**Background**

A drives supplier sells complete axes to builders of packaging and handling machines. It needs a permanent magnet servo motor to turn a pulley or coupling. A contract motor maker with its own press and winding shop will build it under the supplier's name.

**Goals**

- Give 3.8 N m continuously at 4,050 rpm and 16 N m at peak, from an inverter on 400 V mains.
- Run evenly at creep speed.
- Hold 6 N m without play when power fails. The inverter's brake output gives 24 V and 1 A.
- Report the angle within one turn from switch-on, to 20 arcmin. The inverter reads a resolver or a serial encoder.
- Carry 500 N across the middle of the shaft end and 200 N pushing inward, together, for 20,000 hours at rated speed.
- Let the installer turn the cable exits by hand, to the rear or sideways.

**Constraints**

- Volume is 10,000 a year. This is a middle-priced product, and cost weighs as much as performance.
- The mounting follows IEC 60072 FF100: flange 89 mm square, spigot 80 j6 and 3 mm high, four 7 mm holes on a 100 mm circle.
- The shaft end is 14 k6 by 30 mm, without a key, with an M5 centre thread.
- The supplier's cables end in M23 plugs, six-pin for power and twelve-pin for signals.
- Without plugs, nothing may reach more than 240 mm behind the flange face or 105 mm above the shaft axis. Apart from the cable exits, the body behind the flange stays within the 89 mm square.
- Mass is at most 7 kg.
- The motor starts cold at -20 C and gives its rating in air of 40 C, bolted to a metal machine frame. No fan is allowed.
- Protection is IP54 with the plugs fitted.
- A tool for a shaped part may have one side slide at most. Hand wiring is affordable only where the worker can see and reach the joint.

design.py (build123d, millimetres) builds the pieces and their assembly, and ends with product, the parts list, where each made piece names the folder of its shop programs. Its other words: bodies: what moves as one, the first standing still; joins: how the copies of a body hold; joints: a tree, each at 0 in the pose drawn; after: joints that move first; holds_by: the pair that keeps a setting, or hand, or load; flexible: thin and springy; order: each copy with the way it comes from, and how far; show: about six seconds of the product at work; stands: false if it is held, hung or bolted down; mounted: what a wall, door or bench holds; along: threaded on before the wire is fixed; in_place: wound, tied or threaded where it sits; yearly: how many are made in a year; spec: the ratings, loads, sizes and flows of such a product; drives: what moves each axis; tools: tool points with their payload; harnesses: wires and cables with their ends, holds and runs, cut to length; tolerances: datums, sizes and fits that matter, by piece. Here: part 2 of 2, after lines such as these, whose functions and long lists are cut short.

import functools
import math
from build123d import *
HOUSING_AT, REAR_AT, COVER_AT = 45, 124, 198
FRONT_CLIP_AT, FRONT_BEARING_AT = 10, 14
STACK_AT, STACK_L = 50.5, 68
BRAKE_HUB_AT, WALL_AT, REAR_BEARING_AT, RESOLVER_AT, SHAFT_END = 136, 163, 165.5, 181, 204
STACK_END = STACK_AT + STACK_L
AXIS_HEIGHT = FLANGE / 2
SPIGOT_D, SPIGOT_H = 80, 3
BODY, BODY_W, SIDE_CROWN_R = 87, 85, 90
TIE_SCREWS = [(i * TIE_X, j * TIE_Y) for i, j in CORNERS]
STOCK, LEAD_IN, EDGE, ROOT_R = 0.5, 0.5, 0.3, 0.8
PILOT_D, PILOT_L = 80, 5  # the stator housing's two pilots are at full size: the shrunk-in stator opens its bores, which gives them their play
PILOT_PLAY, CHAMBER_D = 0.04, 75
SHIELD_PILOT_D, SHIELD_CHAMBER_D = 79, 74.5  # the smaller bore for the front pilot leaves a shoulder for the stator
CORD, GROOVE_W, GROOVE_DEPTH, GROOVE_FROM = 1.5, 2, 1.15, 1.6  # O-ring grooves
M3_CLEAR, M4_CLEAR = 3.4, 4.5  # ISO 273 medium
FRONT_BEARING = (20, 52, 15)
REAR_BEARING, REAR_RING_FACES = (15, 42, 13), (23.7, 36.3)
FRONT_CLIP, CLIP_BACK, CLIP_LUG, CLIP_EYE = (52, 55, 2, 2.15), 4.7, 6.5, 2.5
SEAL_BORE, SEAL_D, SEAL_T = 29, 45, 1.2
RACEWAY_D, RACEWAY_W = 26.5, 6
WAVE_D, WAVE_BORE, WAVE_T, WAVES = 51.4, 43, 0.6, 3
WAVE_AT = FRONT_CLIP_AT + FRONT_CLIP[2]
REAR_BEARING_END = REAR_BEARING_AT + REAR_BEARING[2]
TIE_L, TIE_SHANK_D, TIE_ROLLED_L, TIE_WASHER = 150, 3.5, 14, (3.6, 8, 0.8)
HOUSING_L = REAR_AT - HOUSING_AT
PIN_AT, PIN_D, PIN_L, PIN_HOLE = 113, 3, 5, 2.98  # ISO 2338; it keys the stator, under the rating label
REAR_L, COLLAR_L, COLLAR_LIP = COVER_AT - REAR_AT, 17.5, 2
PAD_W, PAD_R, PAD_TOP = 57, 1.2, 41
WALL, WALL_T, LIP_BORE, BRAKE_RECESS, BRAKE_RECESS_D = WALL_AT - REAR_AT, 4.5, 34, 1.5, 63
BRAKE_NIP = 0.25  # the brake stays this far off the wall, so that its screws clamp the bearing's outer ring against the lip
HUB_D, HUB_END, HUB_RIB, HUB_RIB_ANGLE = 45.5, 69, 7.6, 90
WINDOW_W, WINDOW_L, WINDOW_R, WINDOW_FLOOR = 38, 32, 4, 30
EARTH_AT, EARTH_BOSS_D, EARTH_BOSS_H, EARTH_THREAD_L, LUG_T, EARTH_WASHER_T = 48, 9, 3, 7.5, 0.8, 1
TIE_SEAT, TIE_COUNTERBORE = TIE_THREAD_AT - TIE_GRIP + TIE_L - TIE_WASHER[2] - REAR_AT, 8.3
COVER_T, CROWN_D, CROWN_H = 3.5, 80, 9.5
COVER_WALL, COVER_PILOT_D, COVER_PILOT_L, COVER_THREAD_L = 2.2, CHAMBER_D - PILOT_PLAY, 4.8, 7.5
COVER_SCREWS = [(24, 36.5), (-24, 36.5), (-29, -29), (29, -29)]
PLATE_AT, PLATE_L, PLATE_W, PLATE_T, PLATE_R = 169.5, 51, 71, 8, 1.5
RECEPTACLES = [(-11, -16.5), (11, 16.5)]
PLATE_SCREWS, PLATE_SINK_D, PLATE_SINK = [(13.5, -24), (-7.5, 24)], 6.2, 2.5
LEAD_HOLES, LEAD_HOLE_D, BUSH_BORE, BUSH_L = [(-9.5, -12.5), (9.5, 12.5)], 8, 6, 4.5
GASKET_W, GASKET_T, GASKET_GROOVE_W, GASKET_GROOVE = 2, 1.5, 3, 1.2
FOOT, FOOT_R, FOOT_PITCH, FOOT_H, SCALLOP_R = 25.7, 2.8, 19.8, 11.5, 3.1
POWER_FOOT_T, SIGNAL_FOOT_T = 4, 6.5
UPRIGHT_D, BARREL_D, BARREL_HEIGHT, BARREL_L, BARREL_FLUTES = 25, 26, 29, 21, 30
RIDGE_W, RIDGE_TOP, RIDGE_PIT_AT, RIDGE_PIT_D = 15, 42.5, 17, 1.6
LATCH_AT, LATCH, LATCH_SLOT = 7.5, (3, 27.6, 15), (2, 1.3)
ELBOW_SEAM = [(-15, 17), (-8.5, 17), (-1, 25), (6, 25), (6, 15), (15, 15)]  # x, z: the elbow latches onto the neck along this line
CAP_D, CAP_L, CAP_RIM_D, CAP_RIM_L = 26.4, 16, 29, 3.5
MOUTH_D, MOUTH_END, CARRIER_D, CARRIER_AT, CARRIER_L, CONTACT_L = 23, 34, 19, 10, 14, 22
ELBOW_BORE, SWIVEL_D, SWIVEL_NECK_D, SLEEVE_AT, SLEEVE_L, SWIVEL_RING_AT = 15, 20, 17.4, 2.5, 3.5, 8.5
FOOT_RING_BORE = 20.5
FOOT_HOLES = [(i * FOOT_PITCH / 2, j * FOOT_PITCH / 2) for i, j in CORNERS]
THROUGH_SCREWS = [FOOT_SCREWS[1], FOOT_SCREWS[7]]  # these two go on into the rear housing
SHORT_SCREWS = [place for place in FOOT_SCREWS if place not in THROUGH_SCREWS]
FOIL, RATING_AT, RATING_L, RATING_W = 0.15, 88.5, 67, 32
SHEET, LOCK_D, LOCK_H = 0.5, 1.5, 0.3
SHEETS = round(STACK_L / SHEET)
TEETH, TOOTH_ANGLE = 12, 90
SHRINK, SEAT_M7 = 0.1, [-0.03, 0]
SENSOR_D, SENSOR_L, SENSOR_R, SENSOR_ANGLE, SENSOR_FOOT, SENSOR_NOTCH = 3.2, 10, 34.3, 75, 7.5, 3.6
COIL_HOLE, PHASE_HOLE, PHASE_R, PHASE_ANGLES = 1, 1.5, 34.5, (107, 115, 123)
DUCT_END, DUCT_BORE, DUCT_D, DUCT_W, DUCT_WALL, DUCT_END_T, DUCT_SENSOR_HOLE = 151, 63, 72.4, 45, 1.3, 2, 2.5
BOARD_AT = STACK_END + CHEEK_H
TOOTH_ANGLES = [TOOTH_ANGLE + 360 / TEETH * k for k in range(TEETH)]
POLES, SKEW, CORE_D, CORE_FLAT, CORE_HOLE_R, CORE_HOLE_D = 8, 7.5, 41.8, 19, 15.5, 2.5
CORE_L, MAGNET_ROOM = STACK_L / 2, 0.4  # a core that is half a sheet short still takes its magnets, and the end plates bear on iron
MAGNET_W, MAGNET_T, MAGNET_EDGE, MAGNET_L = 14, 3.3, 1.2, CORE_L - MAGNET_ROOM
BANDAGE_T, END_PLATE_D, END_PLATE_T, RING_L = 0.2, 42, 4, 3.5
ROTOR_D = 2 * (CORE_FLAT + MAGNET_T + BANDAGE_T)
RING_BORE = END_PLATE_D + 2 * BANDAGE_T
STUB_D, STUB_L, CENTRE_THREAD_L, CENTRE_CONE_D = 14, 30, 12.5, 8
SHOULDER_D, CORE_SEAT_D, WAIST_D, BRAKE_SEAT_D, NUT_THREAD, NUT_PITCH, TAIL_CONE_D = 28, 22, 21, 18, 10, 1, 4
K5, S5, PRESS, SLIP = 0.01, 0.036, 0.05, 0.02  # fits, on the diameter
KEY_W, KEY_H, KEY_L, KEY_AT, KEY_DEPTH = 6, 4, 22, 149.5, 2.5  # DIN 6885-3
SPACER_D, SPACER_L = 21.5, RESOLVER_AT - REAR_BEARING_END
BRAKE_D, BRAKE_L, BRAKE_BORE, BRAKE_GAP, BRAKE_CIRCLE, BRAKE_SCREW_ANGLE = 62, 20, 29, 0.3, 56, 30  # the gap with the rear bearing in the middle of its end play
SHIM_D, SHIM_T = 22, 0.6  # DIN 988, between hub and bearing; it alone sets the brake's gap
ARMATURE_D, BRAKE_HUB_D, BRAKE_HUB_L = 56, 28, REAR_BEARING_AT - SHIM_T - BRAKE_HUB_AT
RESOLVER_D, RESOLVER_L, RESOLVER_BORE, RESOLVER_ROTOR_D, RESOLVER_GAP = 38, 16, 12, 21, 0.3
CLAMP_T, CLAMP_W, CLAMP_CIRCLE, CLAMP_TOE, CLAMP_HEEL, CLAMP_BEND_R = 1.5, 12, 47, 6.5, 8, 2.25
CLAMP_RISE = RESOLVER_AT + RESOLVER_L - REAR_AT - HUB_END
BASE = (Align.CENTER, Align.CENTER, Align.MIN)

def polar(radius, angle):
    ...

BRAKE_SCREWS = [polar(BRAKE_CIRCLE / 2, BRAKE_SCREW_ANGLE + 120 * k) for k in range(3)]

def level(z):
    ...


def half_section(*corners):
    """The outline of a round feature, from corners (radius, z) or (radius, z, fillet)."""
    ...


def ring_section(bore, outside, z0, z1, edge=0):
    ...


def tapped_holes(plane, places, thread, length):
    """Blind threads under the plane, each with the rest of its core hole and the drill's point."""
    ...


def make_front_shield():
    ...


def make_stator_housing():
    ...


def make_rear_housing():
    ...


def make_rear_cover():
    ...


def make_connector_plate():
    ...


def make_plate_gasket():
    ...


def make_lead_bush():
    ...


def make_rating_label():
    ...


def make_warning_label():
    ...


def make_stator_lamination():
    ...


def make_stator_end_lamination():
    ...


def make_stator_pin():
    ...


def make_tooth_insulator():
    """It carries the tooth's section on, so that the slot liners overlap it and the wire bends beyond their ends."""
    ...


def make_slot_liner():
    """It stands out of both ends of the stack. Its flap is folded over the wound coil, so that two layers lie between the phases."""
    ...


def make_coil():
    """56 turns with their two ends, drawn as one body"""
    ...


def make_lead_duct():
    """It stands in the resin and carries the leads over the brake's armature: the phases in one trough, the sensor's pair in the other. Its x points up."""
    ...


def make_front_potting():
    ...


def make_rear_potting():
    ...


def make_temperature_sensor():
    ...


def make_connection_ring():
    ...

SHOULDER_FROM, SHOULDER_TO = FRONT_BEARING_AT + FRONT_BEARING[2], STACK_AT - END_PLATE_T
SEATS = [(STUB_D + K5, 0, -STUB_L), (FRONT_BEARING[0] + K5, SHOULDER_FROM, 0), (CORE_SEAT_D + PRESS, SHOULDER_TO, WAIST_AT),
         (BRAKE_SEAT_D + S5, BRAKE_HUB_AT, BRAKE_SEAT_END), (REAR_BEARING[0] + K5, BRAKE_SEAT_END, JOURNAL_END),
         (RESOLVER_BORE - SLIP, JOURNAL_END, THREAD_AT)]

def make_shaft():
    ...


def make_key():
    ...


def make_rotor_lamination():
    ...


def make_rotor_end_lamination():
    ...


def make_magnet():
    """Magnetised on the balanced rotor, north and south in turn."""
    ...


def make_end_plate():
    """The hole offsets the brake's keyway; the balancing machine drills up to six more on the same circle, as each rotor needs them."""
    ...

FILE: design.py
def make_bandage():
    over, neck, half = ROTOR_D / 2, END_PLATE_D / 2, STACK_L / 2
    end = [(over, half + BANDAGE_T), ((RING_BORE + PRESS) / 2, half + BANDAGE_T), ((RING_BORE + PRESS) / 2, half + END_PLATE_T),
           (neck, half + END_PLATE_T), (neck, half), (over - BANDAGE_T, half)]
    with BuildPart() as bandage:
        revolve(half_section(*end, *[(r, -z) for r, z in reversed(end)]), Axis.Z)
    return bandage.part


def make_securing_ring():
    with BuildPart() as ring:
        revolve(ring_section(RING_BORE, ROTOR_D, 0, RING_L, EDGE), Axis.Z)
    return ring.part


# ---------------------------------------------------------------- bearings, brake, resolver
def plain_ring(bore, outside, width, edge=0):
    with BuildPart() as ring:
        revolve(ring_section(bore, outside, 0, width, edge), Axis.Z)
    return ring.part


def make_front_bearing_inner_ring():
    bore, _, width = FRONT_BEARING
    with BuildPart() as ring:
        revolve(ring_section(bore, SEAL_BORE - 0.1, 0, width, 0.3), Axis.Z)
        revolve(ring_section(RACEWAY_D - 0.1, SEAL_BORE, (width - RACEWAY_W - 0.1) / 2, (width + RACEWAY_W + 0.1) / 2), Axis.Z, mode=Mode.SUBTRACT)
    return ring.part


def make_front_bearing_outer_ring():
    width = FRONT_BEARING[2]
    with BuildPart() as ring:
        revolve(ring_section(SEAL_D, FRONT_BEARING[1], 0, width, 0.3), Axis.Z)
        revolve(ring_section(SEAL_BORE, SEAL_D, SEAL_T + 0.3, width - SEAL_T - 0.3), Axis.Z)  # balls and cage
        revolve(ring_section(RACEWAY_D, SEAL_BORE, (width - RACEWAY_W) / 2, (width + RACEWAY_W) / 2), Axis.Z)
    return ring.part


def make_front_bearing_seal():
    return plain_ring(SEAL_BORE, SEAL_D, SEAL_T)


def make_rear_bearing_inner_ring():
    return plain_ring(REAR_BEARING[0], REAR_RING_FACES[0], REAR_BEARING[2], 0.3)


def make_rear_bearing_outer_ring():
    (inner, outer), width = REAR_RING_FACES, REAR_BEARING[2]
    with BuildPart() as ring:
        revolve(ring_section(outer, REAR_BEARING[1], 0, width, 0.3), Axis.Z)
        revolve(ring_section(inner + 0.1, outer, 0.3, width - 0.3), Axis.Z)  # balls, cage and seals
    return ring.part


def make_bearing_spacer():
    return plain_ring(RESOLVER_BORE, SPACER_D, SPACER_L, EDGE)


def make_wave_spring():
    rise = FRONT_BEARING_AT - WAVE_AT - WAVE_T
    turns = range(0, 360, 360 // WAVES // 6)
    with BuildPart() as spring:
        rims = [Edge.make_spline([Vector(*polar(d / 2, a), rise * (1 + polar(1, WAVES * a)[0]) / 2) for a in turns], periodic=True,
                                 parameters=list(range(len(turns) + 1))) for d in (WAVE_BORE, WAVE_D)]
        add(Solid.extrude(Face.make_surface_from_curves(*rims), (0, 0, WAVE_T)))
    return spring.part


def make_front_circlip():
    """A tapered ring with two eyes."""
    _, groove, thickness, _ = FRONT_CLIP
    with BuildPart() as clip:
        with BuildSketch():
            Circle(groove / 2)
            with Locations((CLIP_BACK / 4, 0)):
                Circle(groove / 2 - 0.75 * CLIP_BACK, mode=Mode.SUBTRACT)
            Polygon((0, 0), polar(groove, -16), polar(groove, 16), align=None, mode=Mode.SUBTRACT)
            with Locations(*[polar((groove - CLIP_LUG) / 2 - 0.2, angle) for angle in (16, -16)]):
                Circle(CLIP_LUG / 2)
                Circle(CLIP_EYE / 2, mode=Mode.SUBTRACT)
        extrude(amount=thickness)
    return clip.part


def make_brake_shim():
    return plain_ring(REAR_BEARING[0] + 0.1, SHIM_D, SHIM_T)


def make_brake_body():
    """Its spigot centres it in the bearing's seat and bears on the outer ring, so that no size of a housing enters the air gap."""
    with BuildPart() as body:
        revolve(ring_section(BRAKE_BORE, BRAKE_D, 0, BRAKE_L, LEAD_IN), Axis.Z)
        revolve(ring_section(LIP_BORE, REAR_BEARING[1] - PILOT_PLAY, BRAKE_L - 1, BRAKE_L + REAR_BEARING_AT - WALL_AT, EDGE), Axis.Z)
        revolve(ring_section(BRAKE_BORE + 11, ARMATURE_D - 6, 0, 0.5), Axis.Z, mode=Mode.SUBTRACT)  # between the inner and the outer pole
        tapped_holes(level(BRAKE_L), BRAKE_SCREWS, 4, 7)
    return body.part


def make_brake_armature():
    face = WALL_AT - BRAKE_L - BRAKE_GAP - BRAKE_HUB_AT
    with BuildPart() as armature:
        revolve(ring_section(BRAKE_SEAT_D, BRAKE_HUB_D, 0, BRAKE_HUB_L, 0.3), Axis.Z)
        revolve(ring_section(BRAKE_HUB_D - 2, ARMATURE_D - 4, 0, 2.8), Axis.Z)  # hub flange
        revolve(ring_section(BRAKE_BORE + 7, ARMATURE_D - 8, 2.8, 3.3), Axis.Z)  # flat spring
        revolve(ring_section(BRAKE_BORE + 2, ARMATURE_D, 3.3, face), Axis.Z)
        Box(BRAKE_SEAT_D / 2 + KEY_H - KEY_DEPTH + 0.1, KEY_W + SLIP, BRAKE_HUB_L, align=(Align.MIN, Align.CENTER, Align.MIN), mode=Mode.SUBTRACT)
    return armature.part


def make_resolver_stator():
    bore = RESOLVER_ROTOR_D + 2 * RESOLVER_GAP
    with BuildPart() as stator:
        revolve(ring_section(RESOLVER_D - 5, RESOLVER_D - SLIP, 0, RESOLVER_L, 0.2), Axis.Z)  # case
        revolve(ring_section(bore + 2, RESOLVER_D - 4, 1, RESOLVER_L - 1, 1), Axis.Z)  # windings
        revolve(ring_section(bore, RESOLVER_D - 5, 4, RESOLVER_L - 4), Axis.Z)  # core
    return stator.part


def make_resolver_rotor():
    with BuildPart() as rotor:
        revolve(ring_section(RESOLVER_BORE, RESOLVER_BORE + 4.5, 0, RESOLVER_L, 0.2), Axis.Z)
        revolve(ring_section(RESOLVER_BORE + 2, RESOLVER_ROTOR_D, 2, RESOLVER_L - 2, 0.8), Axis.Z)
    return rotor.part


def make_resolver_clamp():
    """A strap clamp: it rocks on its heel until its toe bears on the resolver."""
    with BuildPart() as clamp:
        extrude(half_section((-CLAMP_TOE, 0), (CLAMP_HEEL - CLAMP_T, 0, CLAMP_BEND_R), (CLAMP_HEEL - CLAMP_T, -CLAMP_RISE), (CLAMP_HEEL, -CLAMP_RISE),
                             (CLAMP_HEEL, CLAMP_T, CLAMP_BEND_R + CLAMP_T), (-CLAMP_TOE, CLAMP_T)), amount=CLAMP_W / 2, both=True)
        Hole(M3_CLEAR / 2)
    return clamp.part


# ---------------------------------------------------------------- receptacles
POWER_CONTACTS = [polar(5.5, 90 + 60 * k) for k in range(6)]
SIGNAL_CONTACTS = [polar(6.5, 90 + 40 * k) for k in range(9)] + [polar(2.4, 90 + 120 * k) for k in range(3)]
POWER_CONTACT_D, SIGNAL_CONTACT_D = 2, 1
BARREL = Plane(origin=(0, 0, BARREL_HEIGHT), x_dir=(0, 1, 0), z_dir=(1, 0, 0))


def receptacle_foot(thickness):
    neck, seat = SWIVEL_NECK_D / 2 + 0.1, SWIVEL_D / 2
    with BuildPart() as foot:
        with BuildSketch():
            RectangleRounded(FOOT, FOOT, FOOT_R)
        extrude(amount=FOOT_H)
        revolve(half_section((neck, 0.8), (neck + 0.8, 0), (FOOT, 0), (FOOT, thickness), (17, thickness), (UPRIGHT_D / 2 + 0.2, FOOT_H - 2.5), (UPRIGHT_D / 2 + 0.2, FOOT_H - 1.5),
                             (UPRIGHT_D / 2 - 0.3, FOOT_H), (seat, FOOT_H), (seat, SLEEVE_AT), (neck, SLEEVE_AT)), Axis.Z, mode=Mode.INTERSECT)
        revolve(ring_section(FOOT_RING_BORE - 0.4, FOOT_RING_BORE - 0.4 + 2 * GROOVE_W, 0, GROOVE_DEPTH), Axis.Z, mode=Mode.SUBTRACT)
        with Locations(level(FOOT_H)), Locations(*FOOT_HOLES):
            CounterBoreHole(M3_CLEAR / 2, SCALLOP_R, FOOT_H - thickness)
    return foot.part


def make_power_foot():
    return receptacle_foot(POWER_FOOT_T)


def make_signal_foot():
    return receptacle_foot(SIGNAL_FOOT_T)


def under_the_seam():
    return half_section(*ELBOW_SEAM, (ELBOW_SEAM[-1][0], 0), (ELBOW_SEAM[0][0], 0))


def make_receptacle_neck():
    """It swivels in the foot, where its flared end keeps it. With the elbow off, its four channels let screws and driver down to the foot."""
    bore, neck, seat, upright = ELBOW_BORE / 2, SWIVEL_NECK_D / 2, SWIVEL_D / 2 - 0.03, UPRIGHT_D / 2
    with BuildPart() as swivel:
        revolve(half_section((bore, 1.1), (bore + 1, 0.1), (neck + 0.7, 0.1), (neck, 0.8), (neck, SLEEVE_AT + SLEEVE_L), (seat, SLEEVE_AT + SLEEVE_L),
                             (seat, FOOT_H + 0.05), (upright - 0.6, FOOT_H + 0.05), (upright, FOOT_H + 0.8), (upright, BARREL_HEIGHT), (bore, BARREL_HEIGHT)), Axis.Z)
        revolve(ring_section(SWIVEL_D - 2 * GROOVE_DEPTH, SWIVEL_D, SWIVEL_RING_AT - GROOVE_W / 2, SWIVEL_RING_AT + GROOVE_W / 2), Axis.Z, mode=Mode.SUBTRACT)
        extrude(under_the_seam(), amount=FOOT, both=True, mode=Mode.INTERSECT)
        with Locations(level(FOOT_H)), Locations(*FOOT_HOLES):
            Cylinder(SCALLOP_R, BARREL_HEIGHT, align=BASE, mode=Mode.SUBTRACT)
    return swivel.part


def make_receptacle_elbow():
    with BuildPart() as elbow:
        with BuildSketch(BARREL.offset(-BARREL_D / 2 - 1)):  # fluted barrel
            Circle(BARREL_D / 2)
            with PolarLocations(BARREL_D / 2 + 0.2, BARREL_FLUTES, 180 / BARREL_FLUTES):
                RegularPolygon(0.55, 4, mode=Mode.SUBTRACT)
        extrude(amount=BARREL_L + BARREL_D / 2 + 1)
        with BuildSketch(BARREL.offset(-BARREL_D / 2 - 1)):  # ridge
            RectangleRounded(RIDGE_W, RIDGE_TOP - BARREL_HEIGHT, 2.5, align=(Align.CENTER, Align.MIN))
        extrude(amount=BARREL_L + BARREL_D / 2)
        with BuildSketch(), Locations((BARREL_L, 0)):  # its back follows the upright
            SlotCenterToCenter(2 * BARREL_L, BARREL_D + 0.2)
        extrude(amount=RIDGE_TOP + 1, mode=Mode.INTERSECT)
        Cylinder(UPRIGHT_D / 2 - EDGE, BARREL_HEIGHT, align=BASE)
        extrude(under_the_seam(), amount=FOOT, both=True, mode=Mode.SUBTRACT)
        with BuildSketch(level(BARREL_HEIGHT - LATCH[2] / 2)), Locations((LATCH_AT, 0)):
            RectangleRounded(LATCH[0], LATCH[1], 0.8)
        extrude(amount=LATCH[2])
        with Locations(*[(LATCH_AT + (LATCH[0] + LATCH_SLOT[0]) / 2, j * BARREL_D / 2, BARREL_HEIGHT) for j in (1, -1)]):  # a blade frees the latches here
            Box(LATCH_SLOT[0], 2 * LATCH_SLOT[1], LATCH[2], mode=Mode.SUBTRACT)
        with Locations((RIDGE_PIT_AT, 0, RIDGE_TOP)):
            Hole(RIDGE_PIT_D / 2, 0.5)
        with Locations(BARREL.offset(BARREL_L)):
            Cylinder(MOUTH_D / 2, MOUTH_END - BARREL_L, align=BASE)
        with Locations(BARREL):
            Cylinder(CARRIER_D / 2, MOUTH_END, align=BASE, mode=Mode.SUBTRACT)
            Sphere(CARRIER_D / 2, mode=Mode.SUBTRACT)
        Cylinder(ELBOW_BORE / 2, BARREL_HEIGHT, align=BASE, mode=Mode.SUBTRACT)
    return elbow.part


def make_swivel_sleeve():
    return plain_ring(SWIVEL_NECK_D, SWIVEL_D, SLEEVE_L)


def contact_carrier(places, contact):
    with BuildPart() as carrier:
        Cylinder(CARRIER_D / 2, CARRIER_L, align=BASE)
        chamfer(carrier.edges().filter_by(GeomType.CIRCLE), LEAD_IN)
        with Locations(*places):
            Hole(contact / 2)
        with Locations((0, -CARRIER_D / 2, CARRIER_L)):  # coding slot
            Box(2, 2.5, CARRIER_L, mode=Mode.SUBTRACT)
    return carrier.part


def make_power_carrier():
    return contact_carrier(POWER_CONTACTS, POWER_CONTACT_D)


def make_signal_carrier():
    return contact_carrier(SIGNAL_CONTACTS, SIGNAL_CONTACT_D)


def contact_pin(diameter):
    with BuildPart() as pin:
        Cylinder(diameter / 2, CONTACT_L, align=BASE)
        chamfer(pin.edges().sort_by(Axis.Z)[-1], diameter / 4)
    return pin.part


def make_power_contact():
    return contact_pin(POWER_CONTACT_D)


def make_signal_contact():
    return contact_pin(SIGNAL_CONTACT_D)


def make_receptacle_cap():
    with BuildPart() as cap:
        Cylinder(CAP_D / 2, CAP_L, align=BASE)
        chamfer(cap.edges().sort_by(Axis.Z)[0], 0.4)
        with BuildSketch(level(CAP_L - CAP_RIM_L)):  # four groups of ribs between four lands
            Circle(CAP_RIM_D / 2)
            with PolarLocations(0, 4), PolarLocations(CAP_RIM_D / 2, 5, 19, 65):
                Circle(0.85, mode=Mode.SUBTRACT)
        extrude(amount=CAP_RIM_L)
        Cylinder(MOUTH_D / 2, CAP_L - 2, align=BASE, mode=Mode.SUBTRACT)
    return cap.part


# ---------------------------------------------------------------- standard parts
def socket_screw(thread, length, head, socket, socket_depth):
    """head: corners of its outline, from the bearing face up."""
    r, top = thread / 2, head[-1][1]
    with BuildPart() as screw:
        revolve(half_section((0, -length), (0.77 * r, -length), (r, 0.12 * thread - length), (r, 0), *head, (0, top)), Axis.Z)
        with BuildSketch(level(top)):
            RegularPolygon(socket / 2, 6, major_radius=False)
        extrude(amount=-socket_depth, mode=Mode.SUBTRACT)
    return screw.part


def make_cap_screw(length):
    """ISO 4762 M4"""
    return socket_screw(4, length, [(3.5, 0), (3.5, 3.6), (3.15, 4)], 3, 2.2)


def make_tie_screw():
    shank, run_out = TIE_SHANK_D / 2, TIE_ROLLED_L - TIE_L
    with BuildPart() as screw:
        add(make_cap_screw(TIE_L))
        revolve(half_section((shank, 0), (shank + 1, 0), (shank + 1, run_out - 1), (shank, run_out + 1)), Axis.Z, mode=Mode.SUBTRACT)
    return screw.part


def make_tie_washer():
    return plain_ring(*TIE_WASHER)


def make_button_screw(length):
    """ISO 7380 M3"""
    return socket_screw(3, length, [(2.85, 0), (2.85, 0.3), (2.25, 1.25, 2.5), (1.2, 1.65)], 2, 1)


def make_resolver_nut():
    """ISO 4035 M10 x 1"""
    with BuildPart() as nut:
        with BuildSketch():
            RegularPolygon(8, 6, major_radius=False)
        extrude(amount=5)
        revolve(half_section((NUT_THREAD / 2, 0), (7.9, 0), (9.3, 1), (9.3, 4), (7.9, 5), (NUT_THREAD / 2, 5)), Axis.Z, mode=Mode.INTERSECT)
    return nut.part


def make_earth_washer():
    """DIN 6796, as pressed flat"""
    return plain_ring(4.3, 9, EARTH_WASHER_T)


def make_o_ring(bore):
    with BuildPart() as ring:
        Torus((bore + CORD) / 2, CORD / 2)
    return ring.part


# ---------------------------------------------------------------- places
def on_axis(station, turn=0):
    """A piece's z along the shaft and its y upward."""
    return Plane(origin=(station, 0, AXIS_HEIGHT), x_dir=(0, 1, 0), z_dir=(1, 0, 0)).location * Rot(0, 0, turn)


def point(station, radius, angle):
    y, z = polar(radius, angle)
    return [station, y, AXIS_HEIGHT + z]


OVER = Rot(180, 0, 0)
STACK_MID = STACK_AT + STACK_L / 2
PAD_Z = AXIS_HEIGHT + PAD_TOP
DECK = Pos(PLATE_AT, 0, PAD_Z + PLATE_T)
FEET = [DECK * Pos(*place) for place in RECEPTACLES]
CARRIERS = [foot * BARREL.offset(CARRIER_AT).location for foot in FEET]
CLAMPS = [on_axis(RESOLVER_AT + RESOLVER_L, HUB_RIB_ANGLE + 120 * k) * Pos(CLAMP_CIRCLE / 2, 0) for k in range(3)]
EARTH = Pos(REAR_AT + EARTH_AT, 0, AXIS_HEIGHT + WINDOW_FLOOR + EARTH_BOSS_H)
CORE_PLACES = [on_axis(STACK_AT), on_axis(STACK_END) * OVER]
GROOVE_MID = GROOVE_FROM + GROOVE_W / 2

if __name__ == "__main__":
    stator_lamination, rotor_lamination, liner, coil, magnet = make_stator_lamination(), make_rotor_lamination(), make_slot_liner(), make_coil(), make_magnet()
    stator_end_lamination, rotor_end_lamination = make_stator_end_lamination(), make_rotor_end_lamination()
    neck, elbow, cap, sleeve = make_receptacle_neck(), make_receptacle_elbow(), make_receptacle_cap(), make_swivel_sleeve()
    short_screw, power_contact, signal_contact = make_button_screw(10), make_power_contact(), make_signal_contact()
    assembly = Compound(children=[
        on_axis(0) * make_front_shield(),  # Front shield-1
        on_axis(HOUSING_AT) * make_stator_housing(),  # Stator housing-1
        on_axis(REAR_AT) * make_rear_housing(),  # Rear housing-1
        on_axis(COVER_AT) * make_rear_cover(),  # Rear cover-1
        on_axis(HOUSING_AT + GROOVE_MID) * make_o_ring(76.5),  # Shield O-ring-1
        on_axis(REAR_AT - GROOVE_MID) * make_o_ring(77.5),  # Housing O-ring-1
        on_axis(COVER_AT - GROOVE_MID) * make_o_ring(72.5),  # Cover O-ring-1
        *[on_axis(REAR_AT + TIE_SEAT) * Pos(*place) * make_tie_washer() for place in TIE_SCREWS],  # Tie washer
        *[on_axis(REAR_AT + TIE_SEAT + TIE_WASHER[2]) * Pos(*place) * make_tie_screw() for place in TIE_SCREWS],  # Tie screw
        *[on_axis(COVER_AT + COVER_T) * Pos(*place) * short_screw for place in COVER_SCREWS],  # Cover screw, thread lock
        Pos(RATING_AT, 0, AXIS_HEIGHT + BODY / 2) * make_rating_label(),  # Rating label-1
        on_axis(REAR_AT) * make_warning_label(),  # Warning label-1

        *[on_axis(STACK_AT + SHEET * k, angle) * stator_lamination for angle in TOOTH_ANGLES for k in range(SHEETS - 1)],  # Stator lamination
        *[on_axis(STACK_END - SHEET, angle) * stator_end_lamination for angle in TOOTH_ANGLES],  # Stator end lamination
        Pos(PIN_AT, 0, AXIS_HEIGHT + BODY / 2 - PIN_L) * make_stator_pin(),  # Stator pin-1
        *[place * make_tooth_insulator() for angle in TOOTH_ANGLES for place in (on_axis(STACK_AT, angle) * OVER, on_axis(STACK_END, angle))],  # Tooth insulator
        *[on_axis(STACK_MID, angle) * side * liner for angle in TOOTH_ANGLES for side in (Location(), OVER)],  # Slot liner
        *[on_axis(STACK_MID, angle) * coil for angle in TOOTH_ANGLES],  # Stator coil
        on_axis(BOARD_AT) * make_connection_ring(),  # Connection ring-1
        on_axis(DUCT_END, 90) * make_lead_duct(),  # Lead duct-1
        on_axis(STACK_END + SENSOR_FOOT, SENSOR_ANGLE) * Pos(SENSOR_R, 0) * make_temperature_sensor(),  # Temperature sensor-1
        on_axis(STACK_AT) * OVER * make_front_potting(),  # Front potting-1
        on_axis(STACK_END) * make_rear_potting(),  # Rear potting-1

        on_axis(0) * make_shaft(),  # Shaft-1
        *[place * Pos(0, 0, SHEET * k) * rotor_lamination for place in CORE_PLACES for k in range(SHEETS // 2 - 1)],  # Rotor lamination
        *[place * Pos(0, 0, CORE_L - SHEET) * rotor_end_lamination for place in CORE_PLACES],  # Rotor end lamination
        *[on_axis(station, skew + 360 / POLES * k) * Pos(CORE_FLAT, 0) * magnet for station, skew in ((STACK_AT, SKEW / 2), (STACK_END - MAGNET_L, -SKEW / 2)) for k in range(POLES)],  # Rotor magnet
        *[place * OVER * make_end_plate() for place in CORE_PLACES],  # End plate
        on_axis(STACK_MID) * make_bandage(),  # Bandage-1
        *[on_axis(station) * make_securing_ring() for station in (SHOULDER_TO, STACK_END + END_PLATE_T - RING_L)],  # Securing ring

        on_axis(FRONT_BEARING_AT) * make_front_bearing_inner_ring(),  # Front bearing inner ring-1
        on_axis(FRONT_BEARING_AT) * make_front_bearing_outer_ring(),  # Front bearing outer ring-1
        *[on_axis(FRONT_BEARING_AT + z) * make_front_bearing_seal() for z in (0.3, FRONT_BEARING[2] - SEAL_T - 0.3)],  # Front bearing seal
        on_axis(WAVE_AT) * make_wave_spring(),  # Wave spring-1
        on_axis(FRONT_CLIP_AT, 38) * make_front_circlip(),  # Front circlip-1
        on_axis(REAR_BEARING_AT) * make_rear_bearing_inner_ring(),  # Rear bearing inner ring-1
        on_axis(REAR_BEARING_AT) * make_rear_bearing_outer_ring(),  # Rear bearing outer ring-1
        on_axis(REAR_BEARING_END) * make_bearing_spacer(),  # Bearing spacer-1

        on_axis(KEY_AT) * Pos(BRAKE_SEAT_D / 2 - KEY_DEPTH, 0) * make_key(),  # Brake key-1
        on_axis(BRAKE_HUB_AT) * make_brake_armature(),  # Brake armature-1
        on_axis(WALL_AT - BRAKE_L) * make_brake_body(),  # Brake body-1
        on_axis(REAR_BEARING_AT - SHIM_T) * make_brake_shim(),  # Brake shim-1
        *[on_axis(WALL_AT + WALL_T) * Pos(*place) * make_cap_screw(10) for place in BRAKE_SCREWS],  # Brake screw, thread lock
        on_axis(RESOLVER_AT) * make_resolver_rotor(),  # Resolver rotor-1
        on_axis(RESOLVER_AT) * make_resolver_stator(),  # Resolver stator-1
        on_axis(RESOLVER_AT + RESOLVER_L) * make_resolver_nut(),  # Resolver nut, thread lock-1
        *[place * make_resolver_clamp() for place in CLAMPS],  # Resolver clamp
        *[place * Pos(0, 0, CLAMP_T) * short_screw for place in CLAMPS],  # Clamp screw, thread lock

        EARTH * Pos(0, 0, LUG_T) * make_earth_washer(),  # Earth washer-1
        EARTH * Pos(0, 0, LUG_T + EARTH_WASHER_T) * make_cap_screw(8),  # Earth screw-1
        Pos(PLATE_AT, 0, PAD_Z - (GASKET_T - GASKET_GROOVE) / 2) * make_plate_gasket(),  # Plate gasket-1
        Pos(PLATE_AT, 0, PAD_Z) * make_connector_plate(),  # Connector plate-1
        *[DECK * Pos(x, y, -BUSH_L) * make_lead_bush() for x, y in LEAD_HOLES],  # Lead bush
        *[DECK * Pos(x, y, -PLATE_SINK) * short_screw for x, y in PLATE_SCREWS],  # Plate screw, thread lock
        *[place * Pos(0, 0, GROOVE_DEPTH / 2) * make_o_ring(FOOT_RING_BORE) for place in FEET],  # Foot O-ring
        FEET[0] * make_power_foot(),  # Power foot-1
        FEET[1] * make_signal_foot(),  # Signal foot-1
        *[place * Pos(0, 0, SLEEVE_AT) * sleeve for place in FEET],  # Swivel sleeve
        *[place * Pos(0, 0, SWIVEL_RING_AT) * make_o_ring(17.5) for place in FEET],  # Swivel O-ring
        *[place * neck for place in FEET],  # Receptacle neck
        *[place * elbow for place in FEET],  # Receptacle elbow
        CARRIERS[0] * make_power_carrier(),  # Power carrier-1
        CARRIERS[1] * make_signal_carrier(),  # Signal carrier-1
        *[CARRIERS[0] * Pos(*place) * power_contact for place in POWER_CONTACTS],  # Power contact
        *[CARRIERS[1] * Pos(*place) * signal_contact for place in SIGNAL_CONTACTS],  # Signal contact
        *[place * BARREL.offset(BARREL_L).location * Rot(0, 0, -12) * cap for place in FEET],  # Receptacle cap
        *[DECK * Pos(x, y, POWER_FOOT_T) * make_button_screw(8) for x, y in SHORT_SCREWS[:3]],  # Power foot screw, thread lock
        *[DECK * Pos(x, y, SIGNAL_FOOT_T) * short_screw for x, y in SHORT_SCREWS[3:]],  # Signal foot screw, thread lock
        DECK * Pos(*THROUGH_SCREWS[0], POWER_FOOT_T) * make_button_screw(16),  # Front through screw, thread lock-1
        DECK * Pos(*THROUGH_SCREWS[1], SIGNAL_FOOT_T) * make_button_screw(20),  # Rear through screw, thread lock-1
    ])


# ---------------------------------------------------------------- product
def copies(piece, count, first=1):
    return [f"{piece}-{first + k}" for k in range(count)]


def put(what, way, travel):
    return {"put": [what] if isinstance(what, str) else what, "from": way, "travel": travel}


def outward(angle):
    return [0, *polar(1, angle)]


def stacked(sheets, way):
    """These steps happen in the die, one a stroke."""
    return [{"put": sheets[:1]}, *[put(sheet, way, 5) for sheet in sheets[1:]]]


def locked(stack):
    """The blanking punch presses each sheet's dimples into the next, so that the stack leaves the die in one piece."""
    return [[a, b, "press"] for a, b in zip(stack, stack[1:])]


def stack_of(kind, sheets, k):
    return [*copies(f"{kind} lamination", sheets - 1, 1 + (sheets - 1) * k), f"{kind} end lamination-{k + 1}"]


FRONT, REAR, UP, DOWN = [-1, 0, 0], [1, 0, 0], [0, 0, 1], [0, 0, -1]
TOOTH_STACKS = [stack_of("Stator", SHEETS, k) for k in range(TEETH)]
CORES = [stack_of("Rotor", SHEETS // 2, k) for k in range(2)]
ROTOR_STACK, MAGNETS = CORES[0] + CORES[1], copies("Rotor magnet", 2 * POLES)
INSERTS = [["Power carrier-1", *copies("Power contact", 6)], ["Signal carrier-1", *copies("Signal contact", 12)]]


def tooth_joins(k):
    """The resin bonds insulators and liners."""
    stack, coil = TOOTH_STACKS[k], f"Stator coil-{k + 1}"
    front, rear = copies("Tooth insulator", 2, 2 * k + 1)
    return [*locked(stack), [front, stack[0], "glue"], [rear, stack[-1], "glue"], [coil, front, "tie"], [coil, rear, "tie"],
            *[[liner, coil, "glue"] for liner in copies("Slot liner", 2, 2 * k + 1)], [coil, "Connection ring-1", "solder"],
            *[[stack[i], TOOTH_STACKS[k - 1][i], "weld"] for i in (0, -1)]]


def tooth_steps(k):
    stack, angle = TOOTH_STACKS[k], TOOTH_ANGLES[k]
    return [*stacked(stack, REAR),
            put(f"Tooth insulator-{2 * k + 1}", FRONT, 10), put(f"Tooth insulator-{2 * k + 2}", REAR, 10),
            put(f"Slot liner-{2 * k + 1}", outward(angle + 90), 15), put(f"Slot liner-{2 * k + 2}", outward(angle - 90), 15),
            {"put": [f"Stator coil-{k + 1}"], "in_place": "wound"}]


def fit(diameter, z, size, ra, position=0.03):
    return {"at": [0, diameter / 2, z], "size": size, "position": position, "ra": ra}


def face_at(diameter, z, band=0.05):
    return {"at": [0, diameter / 2, z], "place": band}


def pilot_fits(d, size, face, way):
    lands = (GROOVE_FROM / 2, GROOVE_FROM + GROOVE_W + EDGE)
    return [*[fit(d, face + way * z, size, 1.6) for z in lands], fit(d - 2 * GROOVE_DEPTH, face + way * GROOVE_MID, "h9", 1.6, 0.05)]


def drawing(face, register, *fits):
    """Datum A is the face that seats, datum B the register."""
    return {"general": "ISO 2768-mK", "datums": [face, register["at"]], "features": [register, *fits]}

def wire_end(on, by, at, out, **more):
    return {"on": on, "by": by, "at": list(at), "out": out, **more}


def over_pad(x, y, height):
    """A point in the lead window: from the plate's middle, and above the axis."""
    return [PLATE_AT + x, y, AXIS_HEIGHT + height]


def up_the_elbow(k):
    return [list((FEET[k] * Pos(x, 0, z)).position) for x, z in ((-1, BARREL_HEIGHT - 10), (2, BARREL_HEIGHT - 2))]


def crimp_contacts(k, kind):
    return wire_end(f"Receptacle elbow-{k + 1}", kind, CARRIERS[k].position, FRONT, drawn=INSERTS[k][0], fitted_in_place=True)


DUCT_HOLES_AT = DUCT_END - DUCT_END_T / 2
RESOLVER_LEADS = [("REF+", 1, "red"), ("REF-", 2, "black"), ("COS+", 4, "white"), ("COS-", 5, "brown"), ("SIN+", 6, "yellow"), ("SIN-", 7, "blue")]
PAINT, ZINC = "#c8c8ce paint", "zinc steel"
RECEPTACLE = "M23 angled swivel receptacle with friction sleeve, latch-on elbow, contact carrier and crimp contacts, 630 V"
BEARING_6304 = "deep-groove ball bearing 6304-2RS C3, 20 x 52 x 15, FKM seals, greased for life for 150 C, 9500 rpm"
BEARING_6302 = "deep-groove ball bearing 6302-2RS C3, 15 x 42 x 13, FKM seals, greased for life for 150 C, 12000 rpm"
TIE_SCREW = "socket head tie screw M4 x 150 with forming thread DIN 7500, 8.8, shank 3.5, with captive washer ISO 10673 S of 300 HV, made to order"
BRAKE = "permanent magnet holding brake 8 N m, 24 V 0.65 A, 10000 rpm, air gap 0.15 to 0.5, hub 18 H7, balanced armature, non-magnetic spigot 42"
RESOLVER = "frameless resolver 38 x 12 x 16, one speed, 10 arcmin, 10 V 4 kHz, 20000 rpm"

product = {
    "name": "Permanent magnet servo motor",
    "yearly": 10000,
    "pieces": {
        "Front shield": {"folder": "front_shield", "material": "aluminium A380", "finish": PAINT},
        "Stator housing": {"folder": "stator_housing", "material": "aluminium 6063-T6", "finish": PAINT},
        "Rear housing": {"folder": "rear_housing", "material": "aluminium A380", "finish": PAINT},
        "Rear cover": {"folder": "rear_cover", "material": "aluminium A380", "finish": PAINT},
        "Connector plate": {"folder": "connector_plate", "material": "aluminium A380", "finish": PAINT},
        "Plate gasket": {"folder": "plate_gasket", "material": "rubber FKM", "finish": "black rubber"},
        "Stator lamination": {"folder": "stator_lamination", "material": "electrical steel M400-50A", "finish": "steel"},
        "Stator end lamination": {"folder": "stator_end_lamination", "material": "electrical steel M400-50A", "finish": "steel"},
        "Lead duct": {"folder": "lead_duct", "material": "PPS-GF40", "finish": "#e6dfc8 plastic"},
        "Tooth insulator": {"folder": "tooth_insulator", "material": "PPS-GF40", "finish": "#e6dfc8 plastic"},
        "Connection ring": {"folder": "connection_ring", "material": "FR4", "finish": "green plastic"},
        "Shaft": {"folder": "shaft", "material": "steel C45", "finish": "steel"},
        "Rotor lamination": {"folder": "rotor_lamination", "material": "electrical steel M400-50A", "finish": "steel"},
        "Rotor end lamination": {"folder": "rotor_end_lamination", "material": "electrical steel M400-50A", "finish": "steel"},
        "Bearing spacer": {"folder": "bearing_spacer", "material": "stainless steel 303", "finish": "stainless steel"},
        "End plate": {"folder": "end_plate", "material": "stainless steel 303", "finish": "stainless steel"},
        "Securing ring": {"folder": "securing_ring", "material": "stainless steel 304", "finish": "stainless steel"},
        "Resolver clamp": {"folder": "resolver_clamp", "material": "steel C45", "finish": "blackened steel"},
        "Stator coil": {"bought": "enamelled copper wire 0.71, grade 2, class 200: 56 turns wound on the tooth", "material": "copper", "finish": "copper", "grams": 35},
        "Slot liner": {"bought": "aramid slot paper 0.25, class H", "material": "card", "finish": "#efe6c4 plastic", "grams": 0.5},
        # Both pottings are one pour that runs through the slots; each has half of the slots' resin in its grams
        "Front potting": {"bought": "filled epoxy potting resin, class F", "material": "epoxy resin", "finish": "clear", "grams": 25},
        "Rear potting": {"bought": "filled epoxy potting resin, class F, lead end", "material": "epoxy resin", "finish": "clear", "grams": 33},
        "Temperature sensor": {"bought": "KTY83-110 winding temperature sensor 3.2 x 10 with sleeved leads, 175 C, reinforced insulation to IEC 61800-5-1 "
                                         "(closed polyimide tube in a shrink cap, 4 kV AC, 6 kV impulse)", "material": "polyimide", "finish": "#b9772a plastic", "grams": 0.4},
        "Stator pin": {"bought": "ISO2338 3x5"},
        "Rotor magnet": {"bought": "NdFeB N38UH crowned magnet 14 x 3.3 x 33.6, nickel plated", "material": "NdFeB", "finish": "nickel", "grams": 9.3},
        "Bandage": {"bought": "glass fibre banding tape with epoxy, 0.2", "material": "glass fibre epoxy", "finish": "#3a3a30 plastic", "grams": 4},
        "Front bearing inner ring": {"bought": BEARING_6304, "material": "bearing steel 100Cr6", "finish": "steel", "grams": 40},
        "Front bearing outer ring": {"bought": BEARING_6304, "material": "bearing steel 100Cr6", "finish": "steel", "grams": 100},
        "Front bearing seal": {"bought": BEARING_6304, "material": "rubber FKM", "finish": "#5a4034 plastic", "grams": 2},
        "Rear bearing inner ring": {"bought": BEARING_6302, "material": "bearing steel 100Cr6", "finish": "steel", "grams": 24},
        "Rear bearing outer ring": {"bought": BEARING_6302, "material": "bearing steel 100Cr6", "finish": "steel", "grams": 60},
        "Wave spring": {"bought": "wave spring washer for bearings of 52, 51.4 x 43 x 0.6, three waves, free height 4.2, 125 N at 2", "material": "spring steel", "finish": "steel", "flexible": True},
        "Front circlip": {"bought": "circlip DIN 472 52 x 2", "material": "spring steel", "finish": "blackened steel", "flexible": True},
        "Brake key": {"bought": "parallel key DIN 6885-3 A 6 x 4 x 22", "material": "steel C45", "finish": "steel"},
        "Brake shim": {"bought": "shim ring DIN 988 15 x 22 x 0.6, picked from 0.4 to 0.8 in steps of 0.05", "material": "spring steel", "finish": "steel"},
        "Brake armature": {"bought": BRAKE, "material": "steel C45", "finish": "steel", "grams": 160},
        "Brake body": {"bought": BRAKE, "material": "mild steel S235", "finish": ZINC, "grams": 350,
                       "threads": [{"male": False, "d": 4, "pitch": 0.7, "from": [x, y, BRAKE_L], "to": [x, y, BRAKE_L - 7]} for x, y in BRAKE_SCREWS]},
        "Resolver rotor": {"bought": RESOLVER, "material": "mild steel S235", "finish": "steel", "grams": 24},
        "Resolver stator": {"bought": RESOLVER, "material": "stainless steel 430", "finish": "stainless steel", "inside": "copper", "grams": 70},
        "Resolver nut, thread lock": {"bought": "ISO4035 M10x1"},
        "Power foot": {"bought": RECEPTACLE, "material": "zinc", "finish": "zinc"},
        "Signal foot": {"bought": RECEPTACLE, "material": "zinc", "finish": "zinc"},
        "Receptacle neck": {"bought": RECEPTACLE, "material": "zinc", "finish": "zinc"},
        "Receptacle elbow": {"bought": RECEPTACLE, "material": "zinc", "finish": "zinc",
                             "threads": [{"male": True, "d": MOUTH_D, "pitch": 1, "from": [BARREL_L, 0, BARREL_HEIGHT], "to": [MOUTH_END, 0, BARREL_HEIGHT]}]},
        "Swivel sleeve": {"bought": RECEPTACLE, "material": "PA6", "finish": "black plastic"},
        "Swivel O-ring": {"bought": RECEPTACLE, "material": "rubber FKM", "finish": "black rubber"},
        "Power carrier": {"bought": RECEPTACLE, "material": "PBT-GF30 V0", "finish": "black plastic"},
        "Signal carrier": {"bought": RECEPTACLE, "material": "PBT-GF30 V0", "finish": "black plastic"},
        "Power contact": {"bought": RECEPTACLE, "material": "brass C360", "finish": "gold"},
        "Signal contact": {"bought": RECEPTACLE, "material": "brass C360", "finish": "gold"},
        "Receptacle cap": {"bought": "M23 screw cap with ribbed rim", "material": "zinc", "finish": "zinc",
                           "threads": [{"male": False, "d": MOUTH_D, "pitch": 1, "from": [0, 0, 0], "to": [0, 0, CAP_L - 2]}]},
        "Lead bush": {"bought": "FKM sleeve 8 x 6, cut 4.5 long", "material": "rubber FKM", "finish": "black rubber"},
        "Shield O-ring": {"bought": "ORING 76.5x1.5", "material": "rubber FKM"},
        "Housing O-ring": {"bought": "ORING 77.5x1.5", "material": "rubber FKM"},
        "Cover O-ring": {"bought": "ORING 72.5x1.5", "material": "rubber FKM"},
        "Foot O-ring": {"bought": "ORING 20.5x1.5", "material": "rubber FKM"},
        "Tie screw": {"bought": TIE_SCREW, "material": "bolt steel 23MnB4", "finish": ZINC,
                      "threads": [{"male": True, "d": 4, "pitch": -0.7, "from": [0, 0, TIE_ROLLED_L - TIE_L], "to": [0, 0, -TIE_L]}]},
        "Tie washer": {"bought": TIE_SCREW, "material": "steel C45", "finish": ZINC},
        "Brake screw, thread lock": {"bought": "ISO4762 M4x10"},
        "Earth screw": {"bought": "ISO4762 M4x8"},
        "Earth washer": {"bought": "conical spring washer DIN 6796 for M4, 4.3 x 9 x 1, free height 1.3", "material": "spring steel", "finish": ZINC},
        **{name: {"bought": "ISO7380 M3x10", "finish": ZINC} for name in ("Cover screw, thread lock", "Clamp screw, thread lock", "Plate screw, thread lock", "Signal foot screw, thread lock")},
        "Power foot screw, thread lock": {"bought": "ISO7380 M3x8", "finish": ZINC},
        "Front through screw, thread lock": {"bought": "ISO7380 M3x16", "finish": ZINC},
        "Rear through screw, thread lock": {"bought": "ISO7380 M3x20", "finish": ZINC},
        "Rating label": {"bought": "self-adhesive polyester label 67 x 32", "material": "PET", "finish": "#9db6d6 plastic"},
        "Warning label": {"bought": "self-adhesive warning label ISO 7010 W017, 25", "material": "PET", "finish": "#f6eaa6 plastic"},
    },
    "bodies": {
        "frame": ["Front shield-1"],
        "rotor": ["Shaft-1", *ROTOR_STACK, *MAGNETS, *copies("End plate", 2), "Bandage-1", *copies("Securing ring", 2), "Front bearing inner ring-1",
                  "Rear bearing inner ring-1", "Bearing spacer-1", "Brake key-1", "Brake armature-1", "Brake shim-1",
                  "Resolver rotor-1", "Resolver nut, thread lock-1"],
        "power elbow": ["Receptacle neck-1", "Receptacle elbow-1", "Swivel O-ring-1", "Receptacle cap-1", *INSERTS[0]],
        "signal elbow": ["Receptacle neck-2", "Receptacle elbow-2", "Swivel O-ring-2", "Receptacle cap-2", *INSERTS[1]],
    },
    "joins": [
        *[join for k in range(TEETH) for join in tooth_joins(k)],
        *[[f"{end} potting-1", stack[i], "glue"] for end, i in (("Front", 0), ("Rear", -1)) for stack in TOOTH_STACKS],
        *[[piece, "Rear potting-1", "glue"] for piece in ("Temperature sensor-1", "Connection ring-1", "Lead duct-1")], ["Stator pin-1", "Stator housing-1", "press"],
        *locked(CORES[0]), *locked(CORES[1]), *[[sheet, "Shaft-1", "press"] for sheet in ROTOR_STACK],
        *[[magnet, other, "glue"] for k, magnet in enumerate(MAGNETS) for other in ("Bandage-1", f"End plate-{k // POLES + 1}")],  # their main bond is to the flats of the 68 sheets beneath
        *[[plate, "Shaft-1", "press"] for plate in copies("End plate", 2)], *[["Bandage-1", plate, "glue"] for plate in copies("End plate", 2)],
        *[[ring, "Bandage-1", "press"] for ring in copies("Securing ring", 2)],  # shrunk on the dry wrap and then bonded by its epoxy
        ["Front bearing inner ring-1", "Shaft-1", "press"], ["Rear bearing inner ring-1", "Shaft-1", "press"], ["Brake armature-1", "Shaft-1", "press"],
        *[[bush, "Connector plate-1", "glue"] for bush in copies("Lead bush", 2)],
        ["Rating label-1", "Stator housing-1", "glue"], ["Warning label-1", "Rear housing-1", "glue"],
    ],
    "joints": [
        {"name": "shaft", "type": "hinge", "on": "frame", "moves": "rotor", "at": [FRONT_BEARING_AT, 0, AXIS_HEIGHT], "axis": REAR},
        # Each receptacle swivels 270 degrees by hand; its stops lie inside it and are not drawn
        {"name": "power swivel", "type": "hinge", "on": "frame", "moves": "power elbow", "at": list(FEET[0].position), "axis": UP, "range": [-261, 9],
         "holds_by": ["Swivel sleeve-1", "Receptacle neck-1"]},
        {"name": "signal swivel", "type": "hinge", "on": "frame", "moves": "signal elbow", "at": list(FEET[1].position), "axis": UP, "range": [-80, 190], "after": {"power swivel": -90},
         "holds_by": ["Swivel sleeve-2", "Receptacle neck-2"]},
    ],
    "tolerances": {
        "Shaft": drawing([0, SHOULDER_D / 2 - 1.5, SHOULDER_FROM], *[fit(d, (shoulder + end) / 2, "h5", 0.4, 0.02) for d, shoulder, end in SEATS[1:] + SEATS[:1]],
                         face_at(WAIST_D - 1, BRAKE_HUB_AT, 0.1)),
        "Front shield": drawing([0, SPIGOT_D / 2 + 2, 0], fit(SPIGOT_D, -SPIGOT_H / 2, "js6", 1.6), fit(FRONT_BEARING[1], SHOULDER_FROM - 5, "H6", 0.8),
                                *pilot_fits(SHIELD_PILOT_D, "js6", HOUSING_AT, 1), face_at(BODY - 4, HOUSING_AT), face_at(FRONT_CLIP[1] - 1, FRONT_CLIP_AT)),
        "Stator housing": drawing([0, (PILOT_D + BODY) / 4, 0], fit(PILOT_D, HOUSING_L / 2, SEAT_M7, 1.6), fit(SHIELD_PILOT_D, GROOVE_MID, SEAT_M7, 1.6),
                                  face_at(BODY - 4, HOUSING_L), face_at((PILOT_D + SHIELD_PILOT_D) / 2, STACK_AT - HOUSING_AT, 0.1)),
        "End plate": drawing([0, END_PLATE_D / 2 - 5, 0], fit(CORE_SEAT_D, END_PLATE_T / 2, "H6", 0.8)),
        "Bearing spacer": drawing([0, SPACER_D / 2 - 2, 0], fit(RESOLVER_BORE, SPACER_L / 2, "H8", 1.6), face_at(SPACER_D - 4, SPACER_L, 0.03)),
        "Rear housing": drawing([0, (PILOT_D + BODY) / 4, 0], *pilot_fits(PILOT_D, "js6", 0, -1), fit(REAR_BEARING[1], REAR_BEARING_AT - REAR_AT + 5, "H6", 0.8),
                                fit(RESOLVER_D, HUB_END - 5, "H7", 1.6), fit(CHAMBER_D, REAR_L - GROOVE_MID, "H8", 1.6, 0.05),
                                face_at(LIP_BORE + 4, REAR_BEARING_END - REAR_AT), face_at(REAR_BEARING[1] + 6, WALL + BRAKE_NIP)),
        "Rear cover": drawing([0, (CHAMBER_D / 2 + PAD_TOP) / 2, 0], *pilot_fits(COVER_PILOT_D, "h7", 0, -1)),
    },
    "drives": [{"joint": "shaft", "by": ["Stator coil-1", "Rotor magnet-1"], "rated": 3.8, "peak": 16, "speed": 4050 * 6, "brake": True}],
    "tools": [{"on": "Shaft-1", "at": [-STUB_L / 2, 0, AXIS_HEIGHT], "payload_kg": 2}],  # a pulley or coupling, an estimate
    # The inverter, with its fuses, current limit, temperature trip and stop circuit, stands in a cabinet; the wiring ends at the two receptacles.
    # Phases U, V, W: 305 V from the inverter; 3.6 A for 3.8 N m, 4.4 A for 4.8 N m at standstill, 18.5 A for 16 N m; power pins 4, 5, 6 to the connection ring.
    # Brake: 24 V, 0.65 A from the inverter's brake output; power pins 1 and 2. It closes when that supply drops. Earth: power pin 3 to its own screw.
    # Resolver: 10 V, 4 kHz, 50 mA from the inverter on signal pins 1 and 2; cosine on 4 and 5, sine on 6 and 7. KTY sensor: 1 mA on 11 and 12.
    # Each lead has a loop under the plate, so that the contact carriers can be drawn out of the receptacles' mouths.
    "harnesses": [
        {"name": "Power", "after": "Resolver stator-1",
         "ends": {**{phase: {"board": "Connection ring-1", "ref": f"J{k + 1}", "out": REAR, "after": "Connection ring-1"} for k, phase in enumerate("uvw")},
                  "brake": wire_end("Brake body-1", "lead", point(WALL_AT - 5, BRAKE_D / 2, 90), UP, row=REAR, pitch=1.5, after="Brake body-1"),
                  "earth": wire_end("Earth screw-1", "ring M4", EARTH.position, [*polar(1, -75), 0], row=UP),
                  "pins": crimp_contacts(0, "M23 6")},
         "holds": {**{f"duct {phase}": {"by": "Lead duct-1", "at": point(DUCT_HOLES_AT, PHASE_R, angle), "along": REAR} for phase, angle in zip("uvw", PHASE_ANGLES)},
                   "leads": {"at": over_pad(-5, -14, 33), "along": REAR},
                   "loom": {"at": over_pad(*LEAD_HOLES[0], PAD_TOP + 5), "along": UP}},
         "runs": [*[[phase, 20, f"duct {phase}", 17, "leads"] for phase in "uvw"],
                  ["leads", 40, over_pad(4, -15, 32.5), over_pad(8, -15, 36), over_pad(0, -13, 39), "loom"],
                  ["brake", 48, over_pad(-12, 10, 38), over_pad(-6, 9, 39), over_pad(-9, -6, 38), "loom"],
                  ["earth", 52, over_pad(9, -16, 35), over_pad(13, -11, 37), over_pad(9, -5, 40), over_pad(-3, -8, 38), "loom"],
                  ["loom", 45, *up_the_elbow(0), "pins"]],
         "wires": [["U", "u.1", "pins.4", "AWG20 PTFE 600 V black", 4.4], ["V", "v.1", "pins.5", "AWG20 PTFE 600 V brown", 4.4],
                   ["W", "w.1", "pins.6", "AWG20 PTFE 600 V grey", 4.4], ["PE", "earth.1", "pins.3", "AWG18 PTFE green-yellow"],
                   ["BRAKE+", "brake.1", "pins.1", "AWG24 PTFE 600 V red", 0.65], ["BRAKE-", "brake.2", "pins.2", "AWG24 PTFE 600 V blue", 0.65]]},
        {"name": "Signal", "after": "Clamp screw, thread lock-3",
         "ends": {"sensor": wire_end("Temperature sensor-1", "lead", point(STACK_END + SENSOR_FOOT + SENSOR_L, SENSOR_R, SENSOR_ANGLE), REAR,
                                     row=outward(SENSOR_ANGLE + 90), pitch=1, after="Temperature sensor-1"),
                  "resolver": wire_end("Resolver stator-1", "lead", point(RESOLVER_AT + RESOLVER_L - 1.5, RESOLVER_D / 2, 55), outward(55), row=outward(145), pitch=0.9),
                  "pins": crimp_contacts(1, "M23 12")},
         "holds": {"duct": {"by": "Lead duct-1", "at": point(DUCT_HOLES_AT, SENSOR_R, SENSOR_ANGLE), "along": REAR},
                   "loom": {"at": over_pad(*LEAD_HOLES[1], PAD_TOP + 5), "along": UP}},
         "runs": [{"via": ["sensor", 15, "duct", 62, over_pad(8, 8, 33), over_pad(8, 15, 35), over_pad(0, 14, 38), "loom"], "cover": "sleeve"},
                  {"via": ["resolver", 65, over_pad(19, 24, 17), over_pad(8, 26, 15), over_pad(11, 15, 28), "loom"], "cover": "twisted"},
                  ["loom", 44, *up_the_elbow(1), "pins"]],
         "wires": [*[[net, f"resolver.{k + 1}", f"pins.{pin}", f"AWG28 PTFE {colour}", 0.05] for k, (net, pin, colour) in enumerate(RESOLVER_LEADS)],
                   ["KTY+", "sensor.1", "pins.11", "AWG26 PTFE 600 V green", 0.001], ["KTY-", "sensor.2", "pins.12", "AWG26 PTFE 600 V grey", 0.001]]},
    ],
    "order": [
        *[{"group": f"tooth {k + 1}", "steps": tooth_steps(k)} for k in range(TEETH)],
        {"group": "wound ring", "steps": [
            {"put": ["@tooth 1"]}, *[put(f"@tooth {k + 1}", REAR, 100) for k in range(1, TEETH)],  # then drawn tight on a mandrel, welded and gauged
            put("Connection ring-1", REAR, 15)]},
        *[{"group": f"core {k + 1}", "steps": stacked(CORES[k], way)} for k, way in enumerate((REAR, FRONT))],
        {"group": "rotor", "steps": [
            {"put": ["Shaft-1"]}, put("End plate-1", REAR, 165), put("@core 1", REAR, 160), put("@core 2", REAR, 160),
            *[put(magnet, outward(360 / POLES * k + (SKEW if k < POLES else -SKEW) / 2), 15) for k, magnet in enumerate(MAGNETS)],
            put("End plate-2", REAR, 95), {"put": ["Bandage-1"], "in_place": "wound"}, put("Securing ring-1", FRONT, 90), put("Securing ring-2", REAR, 95),
            # Now, while a long drill reaches both end plates, the rotor is balanced, with a dummy key for key and hub, and then magnetised
            put("Brake key-1", outward(0), 25), put("Brake armature-1", REAR, 75),
            put("Brake body-1", REAR, 75), put("Brake shim-1", REAR, 55),  # the shim is the closed brake's step from spigot to hub, plus the gap
            put(["Rear bearing inner ring-1", "Rear bearing outer ring-1"], REAR, 45), put("Bearing spacer-1", REAR, 35), put("Resolver rotor-1", REAR, 30),
            # The nut takes 6 N m. With the spigot held to the bearing, and the outer ring pushed toward the drive end with 125 N as in service, the gap gauges 0.18 to 0.25
            put("Resolver nut, thread lock-1", REAR, 15)]},
        {"group": "rear end", "steps": [
            {"put": ["Rear housing-1"]}, put("Housing O-ring-1", FRONT, 10), put("@rotor", FRONT, 95), put(copies("Brake screw, thread lock", 3), REAR, 50)]},  # evenly, to 2 N m
        {"group": "front end", "steps": [
            {"put": ["Front shield-1"]}, put("Shield O-ring-1", REAR, 10),
            put(["Front bearing inner ring-1", "Front bearing outer ring-1", *copies("Front bearing seal", 2)], FRONT, 45),
            put("Wave spring-1", FRONT, 25), put("Front circlip-1", FRONT, 25)]},
        {"put": ["Stator housing-1"]}, put("Stator pin-1", UP, 10),
        put("@wound ring", REAR, 95),  # on its mandrel, into the hot housing: along the pin and down to the shoulder
        put("Temperature sensor-1", REAR, 15), put("Lead duct-1", REAR, 30),  # over the leads; the potting mould holds it
        {"put": ["Rear potting-1"], "in_place": "poured"}, {"put": ["Front potting-1"], "in_place": "poured"},  # under vacuum
        put("@front end", FRONT, 30),
        # The rotor goes in on a press, guided at both ends against the magnets' pull: a pilot bar of 20 on the centre thread runs in the front bearing
        # before they reach the teeth, and the ram's centre holds the tail. A sleeve backs the bearing's inner ring.
        # The ram halts 70 short while the leads are drawn out of the window.
        put("@rear end", REAR, 190), put([*copies("Tie screw", 4), *copies("Tie washer", 4)], REAR, 180),  # crosswise, snug and a quarter turn: 2200 N each, 1400 N at -20 C, 4000 N at 110 C
        put("Resolver stator-1", REAR, 30),
        put(copies("Resolver clamp", 3), REAR, 15), put(copies("Clamp screw, thread lock", 3), REAR, 20),  # tightened to 0.4 N m only once the wired resolver is zeroed
        put("Earth washer-1", UP, 20), put("Earth screw-1", UP, 25),
        {"group": "plate", "steps": [{"put": ["Connector plate-1"]}, put("Plate gasket-1", DOWN, 10), put(copies("Lead bush", 2), DOWN, 12)]},  # grease keeps the gasket in its groove
        put("@plate", UP, 15), put(copies("Plate screw, thread lock", 2), UP, 15), put(copies("Foot O-ring", 2), UP, 10),
        # Each receptacle comes in two halves. Foot and neck are screwed down over the leads; the elbow is wired in the open and latched on last
        *[put([foot, f"Swivel sleeve-{k}", f"Swivel O-ring-{k}", f"Receptacle neck-{k}"], UP, 20) for k, foot in enumerate(("Power foot-1", "Signal foot-1"), 1)],
        put([*copies("Power foot screw, thread lock", 3), "Front through screw, thread lock-1"], UP, 45),
        put([*copies("Signal foot screw, thread lock", 3), "Rear through screw, thread lock-1"], UP, 45),
        *[put([f"Receptacle elbow-{k + 1}", *INSERTS[k]], UP, 30) for k in (0, 1)], put(copies("Receptacle cap", 2), REAR, 45),
        {"group": "cover", "steps": [{"put": ["Rear cover-1"]}, put("Cover O-ring-1", FRONT, 10)]},
        put("@cover", REAR, 30), put(copies("Cover screw, thread lock", 4), REAR, 30),
        put("Rating label-1", UP, 10), put("Warning label-1", outward(180), 10),
    ],
    "show": [{"move": {"shaft": 720}, "seconds": 1.5}, {"move": {"shaft": 630}, "seconds": 0.5}, {"move": {"shaft": -360}, "seconds": 1.5}, {"move": {"shaft": 0}, "seconds": 0.5},
             {"move": {"power swivel": -90, "signal swivel": 90}, "seconds": 1}, {"move": {"power swivel": 0, "signal swivel": 0}, "seconds": 1}],
    "stands": False,
    "mounted": ["Front shield-1"],
    "spec": {
        "grams": 6000,
        "volts": 400, "watts": 1600, "ip": 54, "rpm": 4050,  # the inverter's mains, and the power at the shaft
        "celsius": [-20, 110],  # from a cold start to the housing at rated load in air of 40 C
        "mates": [["Front shield-1", "PCD 100"], ["Shaft-1", "M5"]],
        # The shaft loads are estimates; with both at once and at rated speed, the rear bearing lasts 26000 hours (ISO 281, with the wave spring).
        "loads": [{"on": "Shaft-1", "newtons": 500, "way": [0, 0, -1], "at": [-STUB_L / 2, 0, AXIS_HEIGHT]},
                  {"on": "Shaft-1", "newtons": 200, "way": REAR, "at": [-STUB_L, 0, AXIS_HEIGHT]}, {"joint": "shaft", "newton_metres": 16}],
    },
}
